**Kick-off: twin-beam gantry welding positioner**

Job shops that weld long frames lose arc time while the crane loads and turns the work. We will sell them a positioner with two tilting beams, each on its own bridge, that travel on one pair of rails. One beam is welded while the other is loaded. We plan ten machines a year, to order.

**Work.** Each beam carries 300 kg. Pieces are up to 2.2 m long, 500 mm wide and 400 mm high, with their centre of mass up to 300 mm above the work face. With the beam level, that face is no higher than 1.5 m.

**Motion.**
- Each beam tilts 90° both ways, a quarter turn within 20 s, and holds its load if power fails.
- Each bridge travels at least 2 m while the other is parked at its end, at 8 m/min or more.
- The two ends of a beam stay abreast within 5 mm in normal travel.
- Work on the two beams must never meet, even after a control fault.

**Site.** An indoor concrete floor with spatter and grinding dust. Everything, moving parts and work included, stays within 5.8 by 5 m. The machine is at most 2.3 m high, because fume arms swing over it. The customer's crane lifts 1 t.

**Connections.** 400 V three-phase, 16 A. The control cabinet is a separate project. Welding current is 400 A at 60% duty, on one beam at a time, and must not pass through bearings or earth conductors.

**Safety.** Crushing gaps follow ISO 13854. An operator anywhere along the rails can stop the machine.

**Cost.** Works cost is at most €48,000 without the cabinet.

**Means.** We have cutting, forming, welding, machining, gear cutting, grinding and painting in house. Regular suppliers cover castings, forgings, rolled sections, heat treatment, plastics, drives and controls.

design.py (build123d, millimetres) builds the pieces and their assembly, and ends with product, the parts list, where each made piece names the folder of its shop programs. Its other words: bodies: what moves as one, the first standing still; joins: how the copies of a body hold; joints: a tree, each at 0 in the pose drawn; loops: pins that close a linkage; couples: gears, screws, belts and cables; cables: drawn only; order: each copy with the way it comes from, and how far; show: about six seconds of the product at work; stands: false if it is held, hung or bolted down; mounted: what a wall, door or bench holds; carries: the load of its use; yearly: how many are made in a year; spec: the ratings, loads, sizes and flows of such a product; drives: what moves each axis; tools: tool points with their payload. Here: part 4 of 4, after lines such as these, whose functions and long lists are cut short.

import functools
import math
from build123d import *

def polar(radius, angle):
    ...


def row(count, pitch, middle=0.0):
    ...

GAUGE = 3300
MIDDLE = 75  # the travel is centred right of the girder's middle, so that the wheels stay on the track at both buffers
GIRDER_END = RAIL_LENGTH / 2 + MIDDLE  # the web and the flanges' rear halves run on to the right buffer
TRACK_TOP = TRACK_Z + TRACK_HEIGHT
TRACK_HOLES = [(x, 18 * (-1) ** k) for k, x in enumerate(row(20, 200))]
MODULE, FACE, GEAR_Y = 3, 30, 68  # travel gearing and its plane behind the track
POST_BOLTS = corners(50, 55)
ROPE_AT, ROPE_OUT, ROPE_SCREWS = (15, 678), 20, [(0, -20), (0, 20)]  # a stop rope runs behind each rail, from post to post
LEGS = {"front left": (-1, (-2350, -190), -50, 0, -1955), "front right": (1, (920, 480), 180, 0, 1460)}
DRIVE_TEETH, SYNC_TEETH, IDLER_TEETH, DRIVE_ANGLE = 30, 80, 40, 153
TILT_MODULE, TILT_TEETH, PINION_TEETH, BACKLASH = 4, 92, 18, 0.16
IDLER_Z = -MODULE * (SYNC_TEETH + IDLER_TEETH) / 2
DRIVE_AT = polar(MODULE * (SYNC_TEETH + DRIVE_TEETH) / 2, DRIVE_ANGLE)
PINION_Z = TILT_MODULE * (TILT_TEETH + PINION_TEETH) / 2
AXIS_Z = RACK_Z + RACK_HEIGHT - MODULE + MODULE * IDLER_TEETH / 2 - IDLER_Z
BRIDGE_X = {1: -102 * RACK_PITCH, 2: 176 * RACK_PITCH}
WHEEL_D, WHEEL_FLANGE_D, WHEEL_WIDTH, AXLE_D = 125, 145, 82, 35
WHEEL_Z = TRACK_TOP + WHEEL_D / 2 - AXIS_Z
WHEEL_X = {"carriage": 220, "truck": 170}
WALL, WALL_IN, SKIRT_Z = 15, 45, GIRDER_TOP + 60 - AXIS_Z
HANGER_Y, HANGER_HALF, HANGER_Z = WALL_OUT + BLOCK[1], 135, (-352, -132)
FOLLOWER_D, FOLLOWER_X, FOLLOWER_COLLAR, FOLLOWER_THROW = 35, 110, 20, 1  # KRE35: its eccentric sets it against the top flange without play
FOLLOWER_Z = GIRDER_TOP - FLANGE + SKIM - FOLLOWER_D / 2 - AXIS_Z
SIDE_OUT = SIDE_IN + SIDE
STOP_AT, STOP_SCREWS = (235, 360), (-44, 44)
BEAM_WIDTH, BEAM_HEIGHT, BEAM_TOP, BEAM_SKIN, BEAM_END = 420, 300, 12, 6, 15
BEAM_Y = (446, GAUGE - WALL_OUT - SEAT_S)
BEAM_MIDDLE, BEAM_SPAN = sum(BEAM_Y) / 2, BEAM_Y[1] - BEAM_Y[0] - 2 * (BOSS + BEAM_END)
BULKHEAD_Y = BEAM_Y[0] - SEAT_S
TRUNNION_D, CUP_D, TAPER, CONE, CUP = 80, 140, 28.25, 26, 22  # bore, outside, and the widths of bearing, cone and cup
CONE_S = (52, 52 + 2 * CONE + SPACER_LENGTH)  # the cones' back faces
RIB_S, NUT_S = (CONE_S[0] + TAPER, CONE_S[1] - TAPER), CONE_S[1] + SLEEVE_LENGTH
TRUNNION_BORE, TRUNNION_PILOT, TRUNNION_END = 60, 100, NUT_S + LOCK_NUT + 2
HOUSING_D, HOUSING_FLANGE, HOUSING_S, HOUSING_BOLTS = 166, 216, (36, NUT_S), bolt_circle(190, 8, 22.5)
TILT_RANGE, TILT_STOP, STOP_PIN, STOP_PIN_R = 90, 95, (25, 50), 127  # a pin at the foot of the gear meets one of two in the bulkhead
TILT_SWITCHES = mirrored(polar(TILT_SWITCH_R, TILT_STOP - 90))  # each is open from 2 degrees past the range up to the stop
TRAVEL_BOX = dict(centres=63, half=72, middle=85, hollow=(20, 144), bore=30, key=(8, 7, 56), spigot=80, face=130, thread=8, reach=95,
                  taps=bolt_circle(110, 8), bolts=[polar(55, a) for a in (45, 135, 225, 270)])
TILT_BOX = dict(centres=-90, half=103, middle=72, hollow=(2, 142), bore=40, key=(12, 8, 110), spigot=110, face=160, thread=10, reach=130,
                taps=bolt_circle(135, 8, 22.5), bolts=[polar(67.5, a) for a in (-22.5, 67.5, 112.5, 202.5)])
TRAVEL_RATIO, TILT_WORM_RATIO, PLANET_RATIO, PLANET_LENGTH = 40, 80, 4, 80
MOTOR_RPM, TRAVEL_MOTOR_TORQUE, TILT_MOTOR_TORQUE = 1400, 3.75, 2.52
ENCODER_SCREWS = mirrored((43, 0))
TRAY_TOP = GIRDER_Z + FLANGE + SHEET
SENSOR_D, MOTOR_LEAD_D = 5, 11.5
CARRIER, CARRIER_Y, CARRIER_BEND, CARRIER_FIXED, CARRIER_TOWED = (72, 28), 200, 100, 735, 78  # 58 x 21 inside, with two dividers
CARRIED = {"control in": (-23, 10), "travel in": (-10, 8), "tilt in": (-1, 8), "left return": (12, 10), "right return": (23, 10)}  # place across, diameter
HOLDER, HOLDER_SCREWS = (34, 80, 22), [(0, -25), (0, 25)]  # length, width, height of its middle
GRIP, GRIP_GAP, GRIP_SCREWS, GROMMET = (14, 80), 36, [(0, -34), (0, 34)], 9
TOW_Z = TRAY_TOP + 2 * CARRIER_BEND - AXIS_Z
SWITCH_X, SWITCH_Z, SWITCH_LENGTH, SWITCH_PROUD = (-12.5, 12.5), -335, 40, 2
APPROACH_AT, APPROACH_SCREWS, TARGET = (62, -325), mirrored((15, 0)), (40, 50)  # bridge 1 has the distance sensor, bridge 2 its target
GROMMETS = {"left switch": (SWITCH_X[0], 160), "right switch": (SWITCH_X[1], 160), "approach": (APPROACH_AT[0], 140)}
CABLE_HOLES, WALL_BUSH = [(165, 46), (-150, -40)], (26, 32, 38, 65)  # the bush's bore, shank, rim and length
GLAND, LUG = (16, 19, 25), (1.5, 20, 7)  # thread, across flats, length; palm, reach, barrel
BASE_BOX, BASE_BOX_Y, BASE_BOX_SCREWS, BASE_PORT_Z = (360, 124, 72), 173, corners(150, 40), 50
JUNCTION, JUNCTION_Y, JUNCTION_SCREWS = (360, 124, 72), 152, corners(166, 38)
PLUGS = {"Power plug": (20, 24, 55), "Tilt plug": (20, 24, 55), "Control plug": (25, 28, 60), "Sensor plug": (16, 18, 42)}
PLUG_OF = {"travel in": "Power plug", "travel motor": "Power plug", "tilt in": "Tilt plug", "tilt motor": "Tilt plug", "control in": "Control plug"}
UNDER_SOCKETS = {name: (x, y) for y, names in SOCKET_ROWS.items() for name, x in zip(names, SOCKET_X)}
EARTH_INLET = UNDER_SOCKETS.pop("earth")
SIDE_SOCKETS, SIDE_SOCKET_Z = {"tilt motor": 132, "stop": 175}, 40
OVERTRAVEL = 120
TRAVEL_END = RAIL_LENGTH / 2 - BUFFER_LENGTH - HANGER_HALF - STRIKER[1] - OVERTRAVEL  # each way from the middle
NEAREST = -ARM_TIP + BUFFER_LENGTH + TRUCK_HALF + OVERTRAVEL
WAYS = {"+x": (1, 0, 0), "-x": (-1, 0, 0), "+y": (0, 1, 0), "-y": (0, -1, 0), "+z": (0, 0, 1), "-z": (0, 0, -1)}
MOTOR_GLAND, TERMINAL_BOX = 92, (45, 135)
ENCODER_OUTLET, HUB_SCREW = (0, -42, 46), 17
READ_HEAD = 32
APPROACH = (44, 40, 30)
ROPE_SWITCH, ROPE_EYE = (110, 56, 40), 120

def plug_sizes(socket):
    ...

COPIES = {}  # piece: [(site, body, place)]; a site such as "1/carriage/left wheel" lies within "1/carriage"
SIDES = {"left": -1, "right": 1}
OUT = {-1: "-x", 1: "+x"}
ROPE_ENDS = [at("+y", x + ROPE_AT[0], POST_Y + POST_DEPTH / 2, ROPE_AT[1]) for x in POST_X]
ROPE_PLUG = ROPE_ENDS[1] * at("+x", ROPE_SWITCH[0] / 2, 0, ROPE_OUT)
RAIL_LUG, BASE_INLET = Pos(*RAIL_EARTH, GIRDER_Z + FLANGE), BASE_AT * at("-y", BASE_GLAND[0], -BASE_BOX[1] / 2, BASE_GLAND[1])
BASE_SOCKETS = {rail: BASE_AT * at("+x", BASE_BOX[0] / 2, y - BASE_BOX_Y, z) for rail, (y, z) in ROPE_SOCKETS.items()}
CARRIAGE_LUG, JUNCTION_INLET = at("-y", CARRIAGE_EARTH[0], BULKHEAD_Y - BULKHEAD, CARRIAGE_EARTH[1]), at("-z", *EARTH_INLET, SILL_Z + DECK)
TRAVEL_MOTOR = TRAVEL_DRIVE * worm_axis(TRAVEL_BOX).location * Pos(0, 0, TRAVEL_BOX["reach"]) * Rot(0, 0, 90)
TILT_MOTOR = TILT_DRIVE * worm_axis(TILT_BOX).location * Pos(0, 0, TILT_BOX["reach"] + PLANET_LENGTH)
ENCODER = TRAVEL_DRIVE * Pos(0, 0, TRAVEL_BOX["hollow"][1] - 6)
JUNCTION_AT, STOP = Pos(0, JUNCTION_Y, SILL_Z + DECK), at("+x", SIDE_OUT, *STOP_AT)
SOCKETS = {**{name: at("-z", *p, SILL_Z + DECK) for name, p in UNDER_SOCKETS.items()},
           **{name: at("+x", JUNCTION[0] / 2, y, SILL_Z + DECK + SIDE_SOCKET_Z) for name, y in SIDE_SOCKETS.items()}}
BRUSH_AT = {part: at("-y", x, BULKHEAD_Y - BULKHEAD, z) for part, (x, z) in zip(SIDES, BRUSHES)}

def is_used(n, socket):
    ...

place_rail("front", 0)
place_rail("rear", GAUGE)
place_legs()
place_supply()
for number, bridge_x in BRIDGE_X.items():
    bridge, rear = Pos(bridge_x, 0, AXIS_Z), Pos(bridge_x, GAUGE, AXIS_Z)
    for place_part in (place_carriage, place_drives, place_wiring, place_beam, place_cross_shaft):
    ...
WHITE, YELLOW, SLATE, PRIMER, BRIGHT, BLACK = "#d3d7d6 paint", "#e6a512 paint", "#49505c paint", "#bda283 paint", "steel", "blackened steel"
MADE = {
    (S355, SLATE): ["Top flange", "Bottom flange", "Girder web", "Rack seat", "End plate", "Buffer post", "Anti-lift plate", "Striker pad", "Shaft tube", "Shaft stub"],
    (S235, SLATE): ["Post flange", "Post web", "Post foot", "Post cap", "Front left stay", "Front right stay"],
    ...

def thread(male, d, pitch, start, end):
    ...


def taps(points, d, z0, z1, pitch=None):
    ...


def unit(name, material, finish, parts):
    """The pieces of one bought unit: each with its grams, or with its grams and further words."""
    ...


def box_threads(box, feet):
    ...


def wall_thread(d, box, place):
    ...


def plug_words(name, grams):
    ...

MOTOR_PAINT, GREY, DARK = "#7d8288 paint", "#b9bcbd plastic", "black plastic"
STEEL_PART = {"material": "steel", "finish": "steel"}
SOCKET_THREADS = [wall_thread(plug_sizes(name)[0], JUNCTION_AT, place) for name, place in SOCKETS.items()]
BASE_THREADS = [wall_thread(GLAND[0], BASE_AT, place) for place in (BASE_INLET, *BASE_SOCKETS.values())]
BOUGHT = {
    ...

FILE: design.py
    **unit("geared motor 400 V 0.55 kW 1400 rpm with thermal protector and 24 V 5 Nm brake, worm gearbox size 63, 40:1", "aluminium", MOTOR_PAINT, {
        "Travel gear case": {"grams": 4300, "threads": taps(TRAVEL_BOX["taps"], 8, 0, 17) + taps(ENCODER_SCREWS, 5, TRAVEL_BOX["hollow"][1] - 6, TRAVEL_BOX["hollow"][1] - 18)},
        "Travel worm wheel": {"grams": 1700, "material": "bronze", "finish": "bronze"}, "Travel worm": {"grams": 550, **STEEL_PART}, "Travel stator": 5600,
        "Travel rotor": {"grams": 2300, **STEEL_PART}, "Travel brake": {"grams": 1500, **STEEL_PART}}),
    **unit("geared motor 400 V 0.37 kW 1400 rpm with thermal protector and 24 V 5 Nm brake, planetary 4:1 and self-locking worm gearbox size 90, 80:1", "aluminium", MOTOR_PAINT, {
        "Tilt gear case": {"grams": 11500, "threads": taps(TILT_BOX["taps"], 10, 0, 17)}, "Tilt worm wheel": {"grams": 4000, "material": "bronze", "finish": "bronze"},
        "Tilt worm": {"grams": 2600, **STEEL_PART}, "Tilt sun gear": {"grams": 60, **STEEL_PART}, "Tilt stator": 4800,
        "Tilt rotor": {"grams": 1900, **STEEL_PART}, "Tilt brake": {"grams": 1500, **STEEL_PART}}),
    **unit("multi-turn absolute encoder 58, 12 mm hollow shaft, CANopen 24 V", "aluminium", DARK, {"Travel encoder": 330, "Travel encoder hub": {
        "grams": 50, "threads": [thread(False, 4, 0.7, (0, 6, HUB_SCREW), (0, 12, HUB_SCREW))]}}),
    **unit("magnetic ring 110 for an absolute encoder", "steel", BLACK, {"Encoder ring": 480}),
    **unit("absolute encoder read head, CANopen 24 V", "aluminium", DARK, {"Read head": 70}),
    **unit("inductive proximity switch M12 x 1, 24 V, 4 mm", "brass", "chrome", {"Limit switch": {"grams": 30, "threads": [thread(True, 12, 1, (0, 0, 0), (0, 0, SWITCH_LENGTH - 4))]}}),
    **unit("optical distance sensor 24 V, 4 m", "ABS", "#2a5db0 plastic", {"Approach sensor": 70}),
    **unit("rope-pull emergency stop switch, latching, two break contacts 24 V", "aluminium", "#e6c012 paint", {"Rope switch": {
        "grams": 520, "threads": [thread(False, GLAND[0], 1.5, (ROPE_SWITCH[0] / 2, 0, ROPE_OUT), (ROPE_SWITCH[0] / 2 - 12, 0, ROPE_OUT))]}}),
    **unit("rope anchor with tensioner for a rope-pull switch", "steel", "zinc steel", {"Rope anchor": 220}),
    **unit("welding earth brush 25 mm, 200 A, sprung in an insulated holder", "PA6-GF30", DARK, {"Brush holder": 160, "Earth brush": {"grams": 150, "material": "bronze", "finish": "bronze"}}),
    **unit("boxed emergency stop button, two break contacts 24 V", "PC", "#e6c012 plastic", {"Stop box": 160, "Stop button": {"grams": 30, "finish": "#c0281e plastic"}}),
    **unit("end holder with brass inserts for a 72 x 28 enclosed cable carrier", "PA6", DARK, {"Carrier holder": {"grams": 60, "threads": taps(HOLDER_SCREWS, 5, 0, 7.5)}}),
    **unit("cord grip with brass inserts for five cables of 8 and 10 mm", "PA6", DARK, {"Cord grip": {"grams": 40, "threads": taps(GRIP_SCREWS, 4, 0, 10)}}),
    **unit("cable grommet 5 x 9", "rubber", "black rubber", {"Grommet": 1}),
    **unit("ribbed push-in cable bush 26 x 32 x 65", "PA6", DARK, {"Wall bush": 21}),
    **unit("cable gland M16 x 1.5 for 5 mm", "brass", "chrome", {"Earth gland": {"grams": 30, "threads": [thread(True, GLAND[0], 1.5, (0, 0, 0), (0, 0, -8))]}}),
    **unit("toothed earth lug M6 for 6 mm2", "copper", "zinc steel", {"Earth lug": 4}),
    **unit("die-cast terminal box 360 x 124 IP65 with 25 terminals and a CANopen input module 24 V", "aluminium", MOTOR_PAINT, {
        "Junction box": {"grams": 1400, "threads": box_threads(JUNCTION, JUNCTION_SCREWS) + SOCKET_THREADS + [wall_thread(GLAND[0], JUNCTION_AT, JUNCTION_INLET)]},
        "Junction terminals": {"grams": 260, "material": "PA6", "finish": GREY}, "Input module": {"grams": 120, "material": "PC", "finish": "#2f7d4f plastic"}}),
    **unit("lid for the terminal box 360 x 124", "aluminium", MOTOR_PAINT, {"Junction lid": 560}),
    **unit("die-cast terminal box 360 x 124 IP65 with terminals, sealed inlets, a 46-pole connector 16 A 500 V and an insulated 400 A welding socket", "aluminium", MOTOR_PAINT, {
        "Base box": {"grams": 1450, "threads": box_threads(BASE_BOX, BASE_BOX_SCREWS) + BASE_THREADS},
        "Base terminals": {"grams": 200, "material": "PA6", "finish": GREY}, "Base connector": 280, "Return socket": {"grams": 420, "material": "copper", "finish": DARK}}),
    **unit("lid for the terminal box 360 x 124", "aluminium", MOTOR_PAINT, {"Base lid": 560}),
    **unit("keyed M17 socket and plug, coding 1, 9 poles, 630 V 10 A", "brass", "chrome", plug_words("Power plug", 75)),
    **unit("keyed M17 socket and plug, coding 2, 9 poles, 630 V 10 A", "brass", "chrome", plug_words("Tilt plug", 75)),
    **unit("keyed M23 socket and plug, 12 poles, 160 V 7 A", "brass", "chrome", plug_words("Control plug", 130)),
    **unit("keyed M12 socket and plug, 5 poles, 60 V 4 A", "brass", DARK, plug_words("Sensor plug", 30)),
    **unit("blanking cap M16 x 1.5", "brass", "chrome", {"Blanking plug": {"grams": 15, "threads": [thread(True, GLAND[0], 1.5, (0, 0, 0), (0, 0, -8))]}})}
OWN_THREADS = {"Trunnion": [thread(True, TRUNNION_D, 2, (0, 0, NUT_S + 1), (0, 0, TRUNNION_END))]}
PIECES = {**{name: {"folder": name.lower().replace(" ", "_").replace("-", "_"), "material": material, "finish": finish, **({"threads": OWN_THREADS[name]} if name in OWN_THREADS else {})}
             for (material, finish), names in MADE.items() for name in names}, **BOUGHT}


def within(site, place):
    return (site + "/").startswith(place + "/") or not place


def named(name, place=""):
    return [f"{name}-{k + 1}" for k, (site, _, _) in enumerate(COPIES[name]) if within(site, place)]


def one(name, place):
    return named(name, place)[0]


def joined(kind, table):
    """Joins each copy of a piece to the copies of its partners at the same site."""
    return [[f"{a}-{i + 1}", f"{b}-{k + 1}", kind] for a, partners in table.items() for b in partners
            for i, (here, _, _) in enumerate(COPIES[a]) for k, (there, _, _) in enumerate(COPIES[b]) if within(here, there) or within(there, here)]


BODIES = {"frame": []}
for piece, entries in COPIES.items():
    for index, (_, owner, _) in enumerate(entries):
        if owner != "frame":
            BODIES.setdefault(owner, []).append(f"{piece}-{index + 1}")

JOINS = [
    *joined("weld", {  # MAG fillets, whose beads aren't drawn
        "Post web": ["Post foot", "Post cap", "Post flange"], "Post flange": ["Post foot", "Post cap"],
        "Girder web": ["Bottom flange", "Top flange"], "Rack seat": ["Top flange"], "End plate": ["Top flange", "Bottom flange", "Buffer post"], "Striker pad": ["Anti-lift plate"],
        "Hanger block": ["Drive wall", "Truck back"], "Neck side": ["Drive wall", "Bulkhead"], "Side plate": ["Drive wall", "Front wall", "Bulkhead", "Edge band", "Tower tie", "Guard lug"],
        "Crane ear": ["Tower tie", "Edge band"], "Top lug": ["Edge band"], "Ramp plate": ["Edge band"], "Tower block": ["Crane ear"], "Beam boss": ["Beam end"],
        "Cheek spacer": ["Side plate", "Cheek"], "Cheek block": ["Side plate", "Cheek"], "Lifting bush": ["Side plate", "Cheek"],
        "Cover floor": ["Cover"], "Beam side": ["Beam bottom", "Beam top", "Diaphragm"], "Diaphragm": ["Beam bottom"], "Beam end": ["Beam bottom", "Beam top"],
        "Truck end": ["Truck front", "Truck back"], "Truck top": ["Truck front", "Truck back"], "Shaft stub": ["Shaft tube"]}),
    *[[end, side, "weld"] for n in BRIDGE_X for end in named("Beam end", f"{n}/beam") for side in named("Beam side", f"{n}/beam")],
    *joined("press", {  # dowels, keys, seals and bushes are sold oversize, and are drawn at their nominal sizes
        "Wheel bearing outer": ["Guide wheel", "Plain wheel"], "Pinion bearing outer": ["Rack pinion"], "Lip seal": ["Bearing housing"], "Clinch nut": ["Cover lid"], "Wall bush": ["Drive wall"],
        "Main bearing outer": ["Bearing housing"], "Tilt bearing inner": ["Tilt pinion"], "Dowel": ["Beam boss"], "Gear dowel": ["Beam boss"], "Track dowel": ["Top flange"],
        "Stop pin": ["Bulkhead", "Tilt gear"], "Travel key": ["Travel pinion"], "Tilt key": ["Tilt pinion"]}),
    *joined("press", {"Locking assembly": ["Shaft stub", "Shaft gear"]}),  # it slides in loose; its screws then draw its cones into a press fit on both
    *joined("snap", {"Bore circlip": ["Rack pinion"], "Travel circlip": ["Travel pinion"], "Tilt circlip": ["Tilt pinion"], "Grommet": ["Tow bracket"]})]

ALONG_X, ALONG_Y = [1, 0, 0], [0, 1, 0]
IDLER_RADIUS = MODULE * IDLER_TEETH / 2
TRAVEL_LIMITS = {1: (MIDDLE - TRAVEL_END, MIDDLE + TRAVEL_END - NEAREST), 2: (MIDDLE - TRAVEL_END + NEAREST, MIDDLE + TRAVEL_END)}
# Travel: 3.75 N m x 40 x 0.72 on a pinion of 45 mm radius, less two meshes.
TRAVEL_FORCE = 100 * math.floor(TRAVEL_MOTOR_TORQUE * TRAVEL_RATIO * 0.72 * 0.94 / (MODULE * DRIVE_TEETH / 2000) / 100)
TRAVEL_SPEED = round(MOTOR_RPM / 60 / TRAVEL_RATIO * math.pi * MODULE * DRIVE_TEETH)
# Tilt: the motor's rated torque puts 391 N m on a worm wheel that bears 420, and 630 for a moment; that is 1940 N m on the beam.
# Its inverter stops at 130%, which is 508 N m on the wheel and 2520 on the beam.
WORM_TORQUE = TILT_MOTOR_TORQUE * PLANET_RATIO * 0.97 * TILT_WORM_RATIO * 0.5
TILT_TORQUE, TILT_PEAK = (100 * math.floor(share * WORM_TORQUE * TILT_TEETH / PINION_TEETH * 0.97 / 100) for share in (0.95, 1.3))
TILT_SPEED = round(MOTOR_RPM * 6 / (PLANET_RATIO * TILT_WORM_RATIO * TILT_TEETH / PINION_TEETH), 1)
PAYLOAD = 300


def spot(n, x, y, z):
    return [BRIDGE_X[n] + x, y, AXIS_Z + z]


def hinge(body, parent, point, axis=ALONG_Y):
    return {"name": body, "type": "hinge", "on": parent, "moves": body, "at": point, "axis": axis}


def couple(follows, drive, ratio, follower, driver, **words):
    return {"follows": follows, "drive": drive, "ratio": ratio, "between": [follower, driver], **words}


def mechanism(n):
    """The joints and couples of one bridge."""
    carriage, truck, travel, tilt, shaft = f"carriage {n}", f"truck {n}", f"travel {n}", f"tilt {n}", f"cross shaft {n}"
    here, parked = f"{n}/carriage", TRAVEL_LIMITS[3 - n][2 - n] - BRIDGE_X[3 - n]
    span = [limit - BRIDGE_X[n] for limit in TRAVEL_LIMITS[n]]
    joints = [
        {"name": travel, "type": "slide", "on": "frame", "moves": carriage, "at": spot(n, 0, 0, TRACK_TOP - AXIS_Z), "axis": ALONG_X, "range": span, "after": {f"travel {3 - n}": parked}},
        {"name": tilt, "type": "hinge", "on": carriage, "moves": f"beam {n}", "at": spot(n, 0, BEAM_Y[0] - sum(CONE_S) / 2, 0), "axis": ALONG_Y, "range": [-TILT_RANGE, TILT_RANGE]},
        {"name": truck, "type": "slide", "on": "frame", "moves": truck, "at": spot(n, 0, GAUGE, TRACK_TOP - AXIS_Z), "axis": ALONG_X, "range": span},
        hinge(shaft, carriage, spot(n, 0, 25, 0)),
        hinge(f"{travel} pinion", carriage, spot(n, DRIVE_AT[0], -40, DRIVE_AT[1])),
        hinge(f"{travel} rotor", carriage, spot(n, *TRAVEL_MOTOR.position), ALONG_X),
        hinge(f"{tilt} pinion", carriage, spot(n, 0, TILT_MOTOR.position.Y, PINION_Z)),
        hinge(f"{tilt} worm", carriage, spot(n, TILT_MOTOR.position.X, TILT_MOTOR.position.Y, PINION_Z), [0, 0, 1]),
        hinge(f"{tilt} rotor", carriage, spot(n, *TILT_MOTOR.position), [0, 0, 1])]
    per_degree = math.radians(IDLER_RADIUS)
    couples = [
        couple(f"{carriage} pinion", travel, 1 / per_degree, one("Rack pinion", here), one("Rack", "front")),
        couple(shaft, f"{carriage} pinion", -IDLER_TEETH / SYNC_TEETH, one("Shaft gear", f"{n}/shaft/carriage"), one("Rack pinion", here)),
        couple(f"{travel} pinion", shaft, -SYNC_TEETH / DRIVE_TEETH, one("Travel pinion", here), one("Shaft gear", f"{n}/shaft/carriage")),
        couple(f"{travel} rotor", f"{travel} pinion", TRAVEL_RATIO, one("Travel worm", here), one("Travel worm wheel", here), unit=True),
        couple(f"{truck} pinion", shaft, -SYNC_TEETH / IDLER_TEETH, one("Rack pinion", f"{n}/truck"), one("Shaft gear", f"{n}/shaft/truck")),
        couple(truck, f"{truck} pinion", per_degree, one("Rack", "rear"), one("Rack pinion", f"{n}/truck")),
        couple(f"{tilt} pinion", tilt, -TILT_TEETH / PINION_TEETH, one("Tilt pinion", here), one("Tilt gear", f"{n}/beam")),
        couple(f"{tilt} worm", f"{tilt} pinion", TILT_WORM_RATIO, one("Tilt worm", here), one("Tilt worm wheel", here), unit=True),
        couple(f"{tilt} rotor", f"{tilt} worm", PLANET_RATIO, one("Tilt sun gear", here), one("Tilt worm", here), unit=True)]
    for end, rail, y, wheel, slide in (("carriage", "front", 0, "Guide wheel", travel), ("truck", "rear", GAUGE, "Plain wheel", truck)):
        joints.append(hinge(f"{end} {n} pinion", f"{end} {n}", spot(n, 0, y + GEAR_Y + FACE / 2, IDLER_Z)))
        for part, side in SIDES.items():
            joints.append(hinge(f"{end} {n} {part} roller", f"{end} {n}", spot(n, side * (FOLLOWER_X + FOLLOWER_THROW), y + HANGER_Y - 10, FOLLOWER_Z)))
            joints.append(hinge(f"{end} {n} {part} wheel", f"{end} {n}", spot(n, side * WHEEL_X[end], y, WHEEL_Z)))
            couples.append({"follows": joints[-1]["name"], "drive": slide, "friction": True, "ratio": 1 / math.radians(WHEEL_D / 2),
                            "between": [one(wheel, f"{n}/{end}/{part} wheel"), one("Left track" if n == 1 else "Right track", rail)]})
    return joints, couples


# ---------------------------------------------------------------- cables
def on_carriage(n, points):
    return [[f"carriage {n}", spot(n, *p[:3]), WAYS[p[3]]] for p in points]


def lead(n, socket, *points, start=()):
    """A cable through (x, y, z, way) on the carriage to its plug on the junction box."""
    end = SOCKETS[socket] * Pos(0, 0, plug_sizes(socket)[2])
    d = CARRIED[socket][1] if socket in CARRIED else MOTOR_LEAD_D if socket in PLUG_OF else SENSOR_D
    return {"d": d, "finish": "#d9731a rubber" if socket in PLUG_OF and socket != "control in" else "black rubber",
            "through": [*start, *on_carriage(n, [*points, (*end.position, "-x" if socket in SIDE_SOCKETS else "+z")])]}


def bond(body, origin, lug, inlet, *points):
    """A green and yellow earth lead of 6 mm2 from a lug through (x, y, z, way) into a terminal box."""
    way = [(lug * Pos(LUG[1], 0, LUG[2] / 2 + 0.2), WAYS["+x"]), *[(Pos(*p[:3]), WAYS[p[3]]) for p in points],
           *[(inlet * Pos(0, 0, z), tuple(-inlet.z_axis.direction)) for z in (GLAND[2], -8)]]
    return {"d": SENSOR_D, "finish": "#7fae2b rubber", "through": [[body, tuple((origin * place).position), heading] for place, heading in way]}


def carried(n, y, start):
    """The way along the tray from start outward of the travel's middle, round the carrier's loop and through its towed holder, y to the side of the carrier's middle."""
    side, y = math.copysign(1, BRIDGE_X[n]), CARRIER_Y + y
    low, slack = TRAY_TOP + HOLDER[2], (TRAVEL_LIMITS[n][1] - TRAVEL_LIMITS[n][0]) / 2 + OVERTRAVEL + 85 + HOLDER[0]  # enough with either buffer flat
    turn = (MIDDLE + side * (CARRIER_FIXED + CARRIER_TOWED + slack) + BRIDGE_X[n]) / 2
    return [["frame", [MIDDLE + side * start, y, low], [side, 0, 0]], ["frame", [turn, y, low], [side, 0, 0]],
            ["frame", [turn + side * CARRIER_BEND, y, low + CARRIER_BEND], [0, 0, 1]], ["frame", [turn, y, low + 2 * CARRIER_BEND], [-side, 0, 0]],
            [f"carriage {n}", spot(n, side * (CARRIER_TOWED - HOLDER[0] / 2), y, TOW_Z + HOLDER[2]), [-side, 0, 0]]]


def wiring(n):
    side, towed = math.copysign(1, BRIDGE_X[n]), TOW_Z + HOLDER[2]
    # the carrier's links are drawn as three round hoses side by side
    cables = [{"d": CARRIER[1], "finish": DARK, "through": carried(n, y, CARRIER_FIXED - HOLDER[0] / 2)} for y in row(3, (CARRIER[0] - CARRIER[1]) / 2)]
    for name, (y, d) in CARRIED.items():
        rise = [(side * (CARRIER_TOWED - GRIP_GAP - GRIP[0] / 2), CARRIER_Y + y, towed, OUT[-side]), (-side * 25, CARRIER_Y + y, towed + 60, "+z")]
        if name in SOCKETS:
            cables.append(lead(n, name, *rise, (*UNDER_SOCKETS[name], 0, "+z"), start=carried(n, y, 20)))
        else:
            x, terminal, z = (BRUSH_AT[name.split()[0]] * Pos(0, 0, 50)).position
            cables.append({"d": d, "finish": "black rubber", "through": [*carried(n, y, 20), *on_carriage(n, [*rise, (x, terminal - 60, z - 60, "+z"), (x, terminal, z, "+y")])]})
    for socket, x in zip(GROMMETS, SWITCH_X):
        cables.append(lead(n, socket, (x, HANGER_Y - SWITCH_PROUD + SWITCH_LENGTH, SWITCH_Z, "+y"), (*GROMMETS[socket], SWITCH_Z + 17, "+z"), (*GROMMETS[socket], towed, "+z"),
                           (UNDER_SOCKETS[socket][0], 140, -40, "+z")))
    if is_used(n, "approach"):
        cables.append(lead(n, "approach", (*GROMMETS["approach"], APPROACH_AT[1] + APPROACH[1] / 2, "+z"), (*GROMMETS["approach"], -100, "+z")))
    tilt_switch, travel_gland = BULKHEAD_Y + SWITCH_PROUD - SWITCH_LENGTH, (TRAVEL_MOTOR * Pos(MOTOR_GLAND, 0, TERMINAL_BOX[1] + 22)).position
    tilt_gland, encoder = (TILT_MOTOR * Pos(MOTOR_GLAND, 0, TERMINAL_BOX[0] - 22)).position, (ENCODER * Pos(*ENCODER_OUTLET)).position
    (right_x, right_z), (left_x, left_z), bush_end = *CABLE_HOLES, WALL_IN + WALL_BUSH[3]
    return cables + [
        lead(n, "left tilt", (TILT_SWITCHES[0][0], tilt_switch, TILT_SWITCHES[0][1], "-y"), (-165, 250, 14, "-y"), (*UNDER_SOCKETS["left tilt"], 80, "+z")),
        lead(n, "right tilt", (TILT_SWITCHES[1][0], tilt_switch, TILT_SWITCHES[1][1], "-y"), (160, 200, 14, "-y"), (*UNDER_SOCKETS["right tilt"], 80, "+z")),
        lead(n, "tilt encoder", (0, BEAM_Y[0] - HOUSING_S[1] - READ_HEAD, -68, "-y"), (-70, 205, -20, "+z")),
        lead(n, "travel motor", (*travel_gland, "+x"), (right_x - 15, travel_gland.Y, 92, "-z"), (right_x, -80, right_z, "+y"), (right_x, bush_end, right_z, "+y")),
        lead(n, "travel encoder", (*encoder, "-z"), (left_x, -70, left_z, "+y"), (left_x, bush_end, left_z, "+y"), (-140, 140, 0, "+z")),
        lead(n, "tilt motor", (*tilt_gland, "-z"), (0, 240, 380, "-y"), (90, 150, 330, "+x"), (230, 132, 310, "+x"), (285, 132, 255, "-z")),
        lead(n, "stop", (*(STOP * Pos(0, -48, 25)).position, "-z"), (SIDE_OUT, STOP_AT[0], 287, "-x"), (275, 200, 245, "-z")),
        bond(f"carriage {n}", Pos(BRIDGE_X[n], 0, AXIS_Z), CARRIAGE_LUG, JUNCTION_INLET, (-120, 330, -50, "-y"), (*EARTH_INLET, 50, "+z"))]


def stop_rope(rail, y):
    """A rail's stop rope, and its switch's lead along the right tray to the base box."""
    def way(*points):
        return [["frame", list(p[:3]), WAYS[p[3]]] for p in points]

    ends = [(Pos(0, y) * end * Pos(x, 0, ROPE_OUT)).position for end, x in zip(ROPE_ENDS, (ROPE_EYE, -ROPE_EYE))]
    start, end = ((place * Pos(0, 0, PLUGS["Sensor plug"][2])).position for place in (Pos(0, y) * ROPE_PLUG, BASE_SOCKETS[rail]))
    drop, lane = GIRDER_END - 15, (end.Y, TRAY_TOP + SENSOR_D / 2)
    # the rear lead crosses to the front in a floor duct, which is left off
    down = [(drop, start.Y, 600, "-z"), (drop, start.Y - 60, 15, "-y"), (drop, end.Y + 60, 15, "-y")] if y else [(drop, start.Y - 60, start.Z, "-y")]
    return [{"d": 4, "finish": "#c0281e plastic", "through": way(*[(*p, "+x") for p in ends])},
            {"d": SENSOR_D, "finish": "black rubber", "through": way((*start, "+x"), *down, (drop, end.Y, TRAY_TOP - 20, "+z"), (drop - 25, *lane, "-x"), (end.X + 150, *lane, "-x"), (*end, "-x"))}]


# ---------------------------------------------------------------- order of assembly
def step(place, names, way=None, travel=100):
    """Puts the named pieces of a site from a way, or along a path of (way, length) out of their place."""
    copies_put = [copy for name in names.split(", ") for copy in ([name] if name[0] == "@" else named(name, place))]
    if isinstance(way, list):
        return {"put": copies_put, "path": [[v * length for v in WAYS[w]] for w, length in way]}
    return {"put": copies_put, **({"from": WAYS.get(way, way), "travel": travel} if way else {})}


def group(name, steps, way, travel=100):
    return [{"group": name, "steps": steps}, step("", "@" + name, way, travel)]


def singly(place, name, way, travel):
    """One step for each copy; without a way, each comes along its own axis."""
    return [{"put": [copy], "from": WAYS[way] if way else tuple(COPIES[name][int(copy.rpartition("-")[2]) - 1][2].z_axis.direction), "travel": travel} for copy in named(name, place)]


def each_side(place, names, travel=100):
    return [step(f"{place}/{part}", names, OUT[side], travel) for part, side in SIDES.items()]


def rail_steps(rail):
    steps = []
    for part in SIDES:
        post = f"{rail}/{part} post"
        steps += group(post, [step(post, "Post web"), step(post + "/front", "Post flange", "-y"), step(post + "/rear", "Post flange", "+y"), step(post, "Post foot", "-z"), step(post, "Post cap", "+z")], "+z", 800)
        steps += [step(post, "Levelling screw", "+z"), step(post, "Post anchor", "+z")]
    return [*steps,
            *group(rail + " girder", [step(rail, "Girder web"), step(rail, "Bottom flange", "-z"), step(rail, "Top flange", "+z"), step(rail, "Rack seat", "+z"),
                                      step(rail + "/left end", "End plate", "-x"), step(rail + "/right end", "End plate", "+x"), step(rail, "Buffer post", "+x")], "+z", 300),
            *[{"put": [copy], "path": [[0, 0, -60], [math.copysign(300, x), 0, 0]]} for copy, (x, _) in zip(named("Post bolt", rail), POST_BOLTS * 2)],
            *singly(rail, "Post washer", "+z", 40), *singly(rail, "Post nut", "+z", 40),
            step(rail, "Track dowel", "+z", 40), step(rail, "Left track", "+z"), step(rail, "Right track", "+z"),
            *[{"put": named("Track screw", rail)[k::2], "path": [[0, 0, -35], [0, 8 * TRACK_HOLES[k][1], 0]]} for k in (0, 1)],
            step(rail, "Rack", "+z"), step(rail, "Rack screw", "+y"),
            step(rail + "/left end", "Buffer", "+x", 30), step(rail + "/right end", "Buffer", "-x", 30),
            step(rail, "Rope anchor, Rope switch", "+y"), step(rail, "Anchor screw, Rope switch screw", "+y", 60), step(rail, "Sensor plug", "+x", 30)]


def leg_steps(site):
    place, outward = "leg/" + site, (*polar(1, LEGS[site][2] - 90), 0)
    return [step(place, site.capitalize() + " stay", [("-z", 100), ("+y" if LEGS[site][3] < LEGS[site][1][1] else "-y", 1500)]), step(place, "Stay bolt", "-z"), *singly(place, "Nut M12", "+z", 40),
            step(place, "Leg" if LEGS[site][0] > 0 else "Mirrored leg", outward, 300), *singly(place, "Leg screw", None, 40),
            {"put": named("Leg anchor", place), "path": [[0, 0, 40], [-200 * v for v in outward]]}]


def running_gear_steps(n, end):
    place, steps = f"{n}/{end}", []
    for part in SIDES:
        site, rings = f"{place}/{part} wheel", "Wheel bearing outer, Wheel bearing inner"
        steps += group(site, [step(site, "Guide wheel, Plain wheel"), step(site + "/front", rings, "-y", 40), step(site, "Wheel sleeve", "+y"), step(site + "/rear", rings, "+y", 40),
                              step(site + "/front", "Wheel spacer", "-y", 20), step(site + "/rear", "Wheel spacer", "+y", 20)], "-z", 200)
        steps += [step(site, "Axle", "-y", 150), step(site, "Keeper", "+z", 30)]
    return [*steps, step(place, "Keeper screw", "-y", 40),
            *group(place + " pinion", [step(place, "Rack pinion"), step(place, "Pinion bearing outer, Pinion bearing inner", "+y", 40), step(place, "Bore circlip", "+y", 20),
                                       step(place, "Idler pin", "+y", 70), step(place, "Idler spacer", "-y", 50)], "+y", 60),
            step(place, "Idler cap", "-y", 20), step(place, "Idler screw", "-y", 30)]


def trunnion_steps(n, end):
    """The cups are pressed in on the bench; the housing then goes on its trunnion like a wheel's hub, and no force passes a roller."""
    place, beam = f"{n}/{end}", f"{n}/beam/{end}"
    inward, out = ("+y", "-y") if end == "carriage" else ("-y", "+y")
    gear = [*group(beam + " gear", [step(beam, "Tilt gear"), step(beam, "Stop pin", out, 60)], out, 500), step(beam, "Gear dowel", out), step(beam, "Gear screw", out)]
    return [step(beam, "Trunnion", out, 500), step(beam, "Dowel", out), step(beam, "Trunnion screw", out), *gear * (end == "carriage"),
            *group(place + " housing", [step(place, "Bearing housing"), step(place + "/near", "Main bearing outer", inward, 60), step(place + "/far", "Main bearing outer", out, 60),
                                        step(beam + "/near", "Main bearing inner", inward, 60), step(place + "/near", "Lip seal", inward, 30)], out, 500),
            step(beam, "Inner spacer", out, 400), step(beam + "/far", "Main bearing inner", out, 400), step(beam, "Seal sleeve", out, 400),
            step(place + "/far", "Lip seal", out, 400), step(beam, "Lock nut", out, 400)]


def gearmotor_steps(place, axis):
    parts = "gear case", "worm wheel", "worm", "stator", "rotor", "brake", *["sun gear"] * (axis == "Tilt")
    bearing = [step(place, "Tilt bearing inner, Tilt bearing outer", "-y", 200)] * (axis == "Tilt")
    return [step(place, ", ".join(f"{axis} {part}" for part in parts), "-y" if axis == "Travel" else [("-y", 20), ("+z", 750)], 250), step(place, axis + " case screw", [("+y", 60), ("+z", 800)]),
            *group(f"{place} {axis} pinion", [step(place, axis + " pinion"), *bearing, step(place, axis + " key", tuple(COPIES[axis + " key"][0][2].x_axis.direction), 20)],
                   [("+y", 220), ("+z", 800)] if axis == "Travel" else "+y", 260),
            step(place, axis + " circlip", "-y", 40)]


def bridge_steps(n):
    place, truck, beam, shaft = (f"{n}/{part}" for part in ("carriage", "truck", "beam", "shaft"))
    front, rear, below = beam + "/carriage", beam + "/truck", [("+y", 235), ("-z", 120), ("+y", 600)]
    tower = [step(place, "Drive wall"), step(place, "Hanger block", "+y"), step(place, "Neck side", "+y"), step(place, "Bulkhead", "+z", 500)]
    for part, side in SIDES.items():
        site = f"{place}/{part}"
        cheek = [step(site, "Cheek spacer, Cheek block, Lifting bush", "-x"), step(site, "Cheek", "-x")] * (part == "left")
        tower += group(site, [step(site, "Side plate"), step(site, "Edge band", OUT[-side]), step(site, "Ramp plate, Guard lug", OUT[-side]), *cheek], OUT[side], 200)
    tower += [step(place, "Front wall", "-y"), step(place, "Tower tie", "+y", 500), step(place, "Crane ear", "+z", 200), step(place, "Top lug, Tower block", "+z")]
    box = [step(beam, "Beam bottom"), step(beam, "Diaphragm", "+z"), *each_side(beam, "Beam side"), step(beam, "Beam top", "+z"),
           *[step(site, name, way) for site, way in ((front, "-y"), (rear, "+y")) for name in ("Beam end", "Beam boss")],
           *group(shaft, [step(shaft, "Shaft tube"), step(shaft + "/carriage", "Shaft stub", "-y"), step(shaft + "/truck", "Shaft stub", "+y")], "+y", 3300),
           *trunnion_steps(n, "truck"), step(str(n), "Shaft bearing inner, Shaft bearing outer", "+y", 120),
           *trunnion_steps(n, "carriage"), step(front, "Encoder ring", "-y", 300), step(front, "Ring screw", "-y", 30)]
    hangers = [s for site in (place, truck) for s in (
        *group(site + " anti-lift", [step(site, "Anti-lift plate"), *each_side(site, "Striker pad", 20), *[step(f"{site}/{part}", "Cam follower, Follower roller", "-y", 50) for part in SIDES],
                                     step(site, "Follower washer", "+y", 40), step(site, "Follower nut", "+y", 40)], below), step(site, "Hanger screw", "+y", 50),
        *each_side(site, "Wiper", 20), *each_side(site, "Wiper screw", 25),
        *[step(f"{site}/{part} brush", name, [(OUT[side], 30), ("+y", 600)]) for part, side in SIDES.items() for name in ("Rack brush", "Wiper screw")])]
    sensing = [step(place, "Approach sensor", below), step(place, "Sensor screw", "+y", 60)] if n == 1 else [step(place, "Sensor target", below), step(place + "/target", "Screw M5x10", "+y", 60)]
    plugs = ", ".join([*PLUGS, "Blanking plug"])
    return [
        *group(f"bridge {n}", [
            *tower, step(place, "Stop pin", "+y", 60), step(place, "Wall bush", "-y", 80), step(place, "Earth lug", "-y", 30), step(place, "Earth screw", "-y", 30),
            *running_gear_steps(n, "carriage"), *gearmotor_steps(place, "Travel"), *gearmotor_steps(place, "Tilt"),
            step(place, "Travel encoder, Travel encoder hub", "-y"), *singly(place, "Hub screw", None, 30), step(place + "/encoder", "Screw M5x10", "-y"),
            step(place + "/tilt", "Limit switch", "-y", 40), step(place + "/tilt", "Switch nut", "-y", 30),
            step(shaft + "/carriage", "Shaft gear", [("+y", 60), ("+z", 950)]), step(place, "Standoff", [("+y", 70), ("+z", 950)]), step(place, "Gear shield", [("+y", 60), ("-z", 500)]),
            step(place + "/shield", "Button screw M6", "+y", 30),
            *group(beam, box, "+y", 500), step(place, "Bulkhead screw", [("-y", 170), ("-z", 500)]), step(shaft + "/carriage", "Locking assembly", "-y", 250),
            step(str(n), "Flange unit, Flange insert", "-y", 200), step(place, "Front unit screw", "-y"), step(shaft, "Insert screw", [("+x", 12), ("-y", 400)]),
            step(place, "Read head", "-y", 30), step(place, "Read head screw", "-y", 50),
            *[step(f"{place}/{part}", "Brush holder, Earth brush", "-y", 40) for part in SIDES], step(place, "Brush screw", "-y", 30),
            step(place, "Tilt guard", "-z", 400), step(place + "/tilt guard", "Button screw M6", "-y", 30),
            *group(truck, [step(truck, "Truck back"), step(truck, "Hanger block", "+y"), step(truck, "Truck end", "-y"), step(truck, "Truck top", "-y"), step(truck, "Truck front", "-y"),
                           *running_gear_steps(n, "truck")], "+y", 250), step(truck, "Housing screw", "+y", 150)], "+z", 400),
        step(shaft, "Shaft spacer", "+y"), step(shaft + "/truck", "Shaft gear", "+y"), step(shaft + "/truck", "Locking assembly", "+y"),
        *hangers, step(truck, "Truck hood", "+y", 150), step(truck, "Hood screw", "+y"), step(truck, "Buffer arm", "+y"), step(truck, "Arm screw", "-y", 45), step(truck, "Buffer", "-x", 30),
        step(place + "/travel", "Limit switch", "+y", 40), step(place + "/travel", "Switch nut", "+y", 40), *sensing,
        *group(place + " tow", [step(place, "Tow bracket"), step(place, "Carrier holder", "+z"), step(place + "/holder", "Screw M5x10", "-z", 20),
                                step(place, "Cord grip", "+z"), step(place, "Grip screw", "-z", 20), step(place, "Grommet", "+z", 20)], "+y"), step(place, "Tow screw", below),
        *group(place + " junction", [step(place, "Junction box, Junction terminals, Input module"), step(place + "/under", plugs, "-z", 30), step(place, "Earth gland", "-z", 30),
                                     step(place + "/side", plugs, "+x", 30), step(place, "Gear deck", "-z"), step(place + "/junction", "Screw M5x10", "-z", 20)],
               [("+z", 150), ("-y", 25), ("+z", 100), ("-y", 400)]),
        step(place + "/deck", "Screw M5x10", "+z", 30), step(place, "Junction lid", [("+z", 20), ("-y", 400)]), step(place, "Lid screw", "+z", 30),
        step(place, "Stop box, Stop button", "+x"), step(place + "/stop", "Screw M5x10", "+x", 30), step(place, "Pinion hood", [("+y", 15), ("+z", 850)]), step(place + "/hood", "Button screw M6", "+z", 30),
        *each_side(place, "Bumper strip", 30), *each_side(place, "Strip screw", 40),
        *group(place + " lid", [step(place, "Cover lid"), *singly(place, "Clinch nut", None, 15)], "-y", 300), step(place + "/lid", "Button screw M6", "+z", 30),
        *group(place + " cover", [step(place, "Cover"), step(place, "Cover floor", "-z")], "-y", 300), step(place, "Floor screw", "-y", 30),
        *singly(place, "Cover screw", None, 20),
        step(place, "Guard spacer", "-y", 30), step(place, "Guard", [("-y", 22), ("+z", 90), ("-y", 300)]), step(place, "Guard screw", "-y", 40),
        step(beam, "Rest stud", "+z"), step(beam, "Rest post", "+z"), step(beam, "Rest pad", "+z"), step(beam, "Pad screw", "+z")]


ORDER = [*rail_steps("front"), *rail_steps("rear"),
         step("supply", "Switch flag", "+y"), step("supply", "Flag screw", "+y", 20), step("supply", "Cable tray", "+y", 400), step("supply", "Tray screw", "-z", 30),
         *singly("supply", "Tray nut", "+z", 30), step("supply", "Earth lug", [("+z", 60), ("+y", 400)]), step("supply", "Earth screw", [("+z", 60), ("+y", 400)]),
         step("supply", "Carrier holder, Cord grip", "+z"),
         *group("base box", [step("supply", "Base box, Base terminals, Base connector, Return socket"), step("supply", "Earth gland", "-y", 30), step("supply", "Sensor plug", "+x", 30)],
                [("+z", 40), ("+y", 400)]), step("supply", "Screw M5x10, Grip screw", "-z", 20),
         step("supply", "Base lid", "+z"), step("supply", "Lid screw", "+z", 30),
         *[s for site in LEGS for s in leg_steps(site)], *bridge_steps(1), *bridge_steps(2)]

product = {
    "name": "Twin-beam gantry welding positioner",
    "yearly": 10,
    "pieces": PIECES,
    "bodies": BODIES,
    "joins": JOINS,
    # The control keeps the beams 1385 apart, so each bridge has its whole range only with the other parked at its far end.
    # Work reaches from y = 700 to the beam's end.
    "joints": [joint for n in BRIDGE_X for joint in mechanism(n)[0]],
    "couples": [entry for n in BRIDGE_X for entry in mechanism(n)[1]],
    "loops": [{"between": [f"beam {n}", f"truck {n}"], "at": spot(n, 0, BEAM_Y[1] + sum(CONE_S) / 2, 0), "axis": ALONG_Y} for n in BRIDGE_X],
    "drives": [drive for n in BRIDGE_X for drive in (
        {"joint": f"travel {n}", "by": [f"Travel stator-{n}", f"Travel rotor-{n}"], "rated": TRAVEL_FORCE, "peak": 1.5 * TRAVEL_FORCE, "speed": TRAVEL_SPEED, "brake": True},
        {"joint": f"tilt {n}", "by": [f"Tilt stator-{n}", f"Tilt rotor-{n}"], "rated": TILT_TORQUE, "peak": TILT_PEAK, "speed": TILT_SPEED, "brake": True})],
    "tools": [{"on": f"Beam top-{n}", "at": spot(n, 0, BEAM_MIDDLE, BEAM_HEIGHT / 2), "payload_kg": PAYLOAD} for n in BRIDGE_X],
    "carries": [{"on": [f"Beam top-{n}"], "newtons": 15 * PAYLOAD} for n in BRIDGE_X],  # the payload's weight times 1.5, for setting it down

    # Supply: the cabinet stands apart and ends at the base connector (46 poles and earth, 16 A, 500 V). It holds the isolator, a 16 A breaker,
    # a 4 A breaker before each inverter, and a 2 A fuse for each brake and each control lead.
    #   400 V 3-phase from one inverter for each motor: travel 1.6 A (2.4 A peak), tilt 1.1 A (its torque limit set to 130%, 1.4 A).
    #   24 V 0.8 A for each brake from the safety relay's brake outputs; 24 V 1 A for each bridge's input module, sensors and encoders.
    # Each carrier holds five chain cables, with dividers between control, motors and welding return; none flexes tighter than 10 diameters:
    #   travel in: screened 4G0.75, 8 mm -> junction box -> travel motor lead (4G0.75 + 2 x 2 x 0.34, 11.5 mm, with brake and thermal protector)
    #   tilt in: the same -> tilt motor lead
    #   control in: screened 6 x 2 x 0.34, 10 mm, for 24 V, CANopen, two stop channels and two brakes
    #     -> input module (two travel switches, two tilt switches, two thermal protectors, bridge 1's distance sensor), both encoders, stop button
    #   left and right return: 25 mm2, 10 mm, from the earth brushes to the copper bar of the welding socket
    # Either stop button, either stop rope or the button on the cabinet's pendant opens both channels of the safety relay,
    # which takes the torque off all four inverters and drops the brakes.
    # Earth: the connector's earth is bonded to the front girder, reaches the galvanised trays through the base box's feet,
    # and runs in both motor cables to each junction box, its carriage and its motors.
    "cables": [*[cable for n in BRIDGE_X for cable in wiring(n)], *stop_rope("front", 0), *stop_rope("rear", GAUGE), bond("frame", Pos(), RAIL_LUG, BASE_INLET)],
    "order": ORDER,
    "show": [{"move": {"travel 1": 1150, "tilt 1": 45}, "seconds": 1.5}, {"move": {"tilt 1": 90, "tilt 2": -90}, "seconds": 1.5},
             {"move": {"travel 1": -100, "travel 2": -1300, "tilt 1": -45, "tilt 2": 45}, "seconds": 2.5}, {"move": {"travel 1": 0, "travel 2": 0, "tilt 1": 0, "tilt 2": 0}, "seconds": 2}],
    "stands": False,  # it is anchored to the floor
    "mounted": [copy for name in ("Post foot", "Post anchor", "Leg anchor") for copy in named(name)],
    "spec": {"grams": 2360000, "volts": 400, "watts": 1840},
}
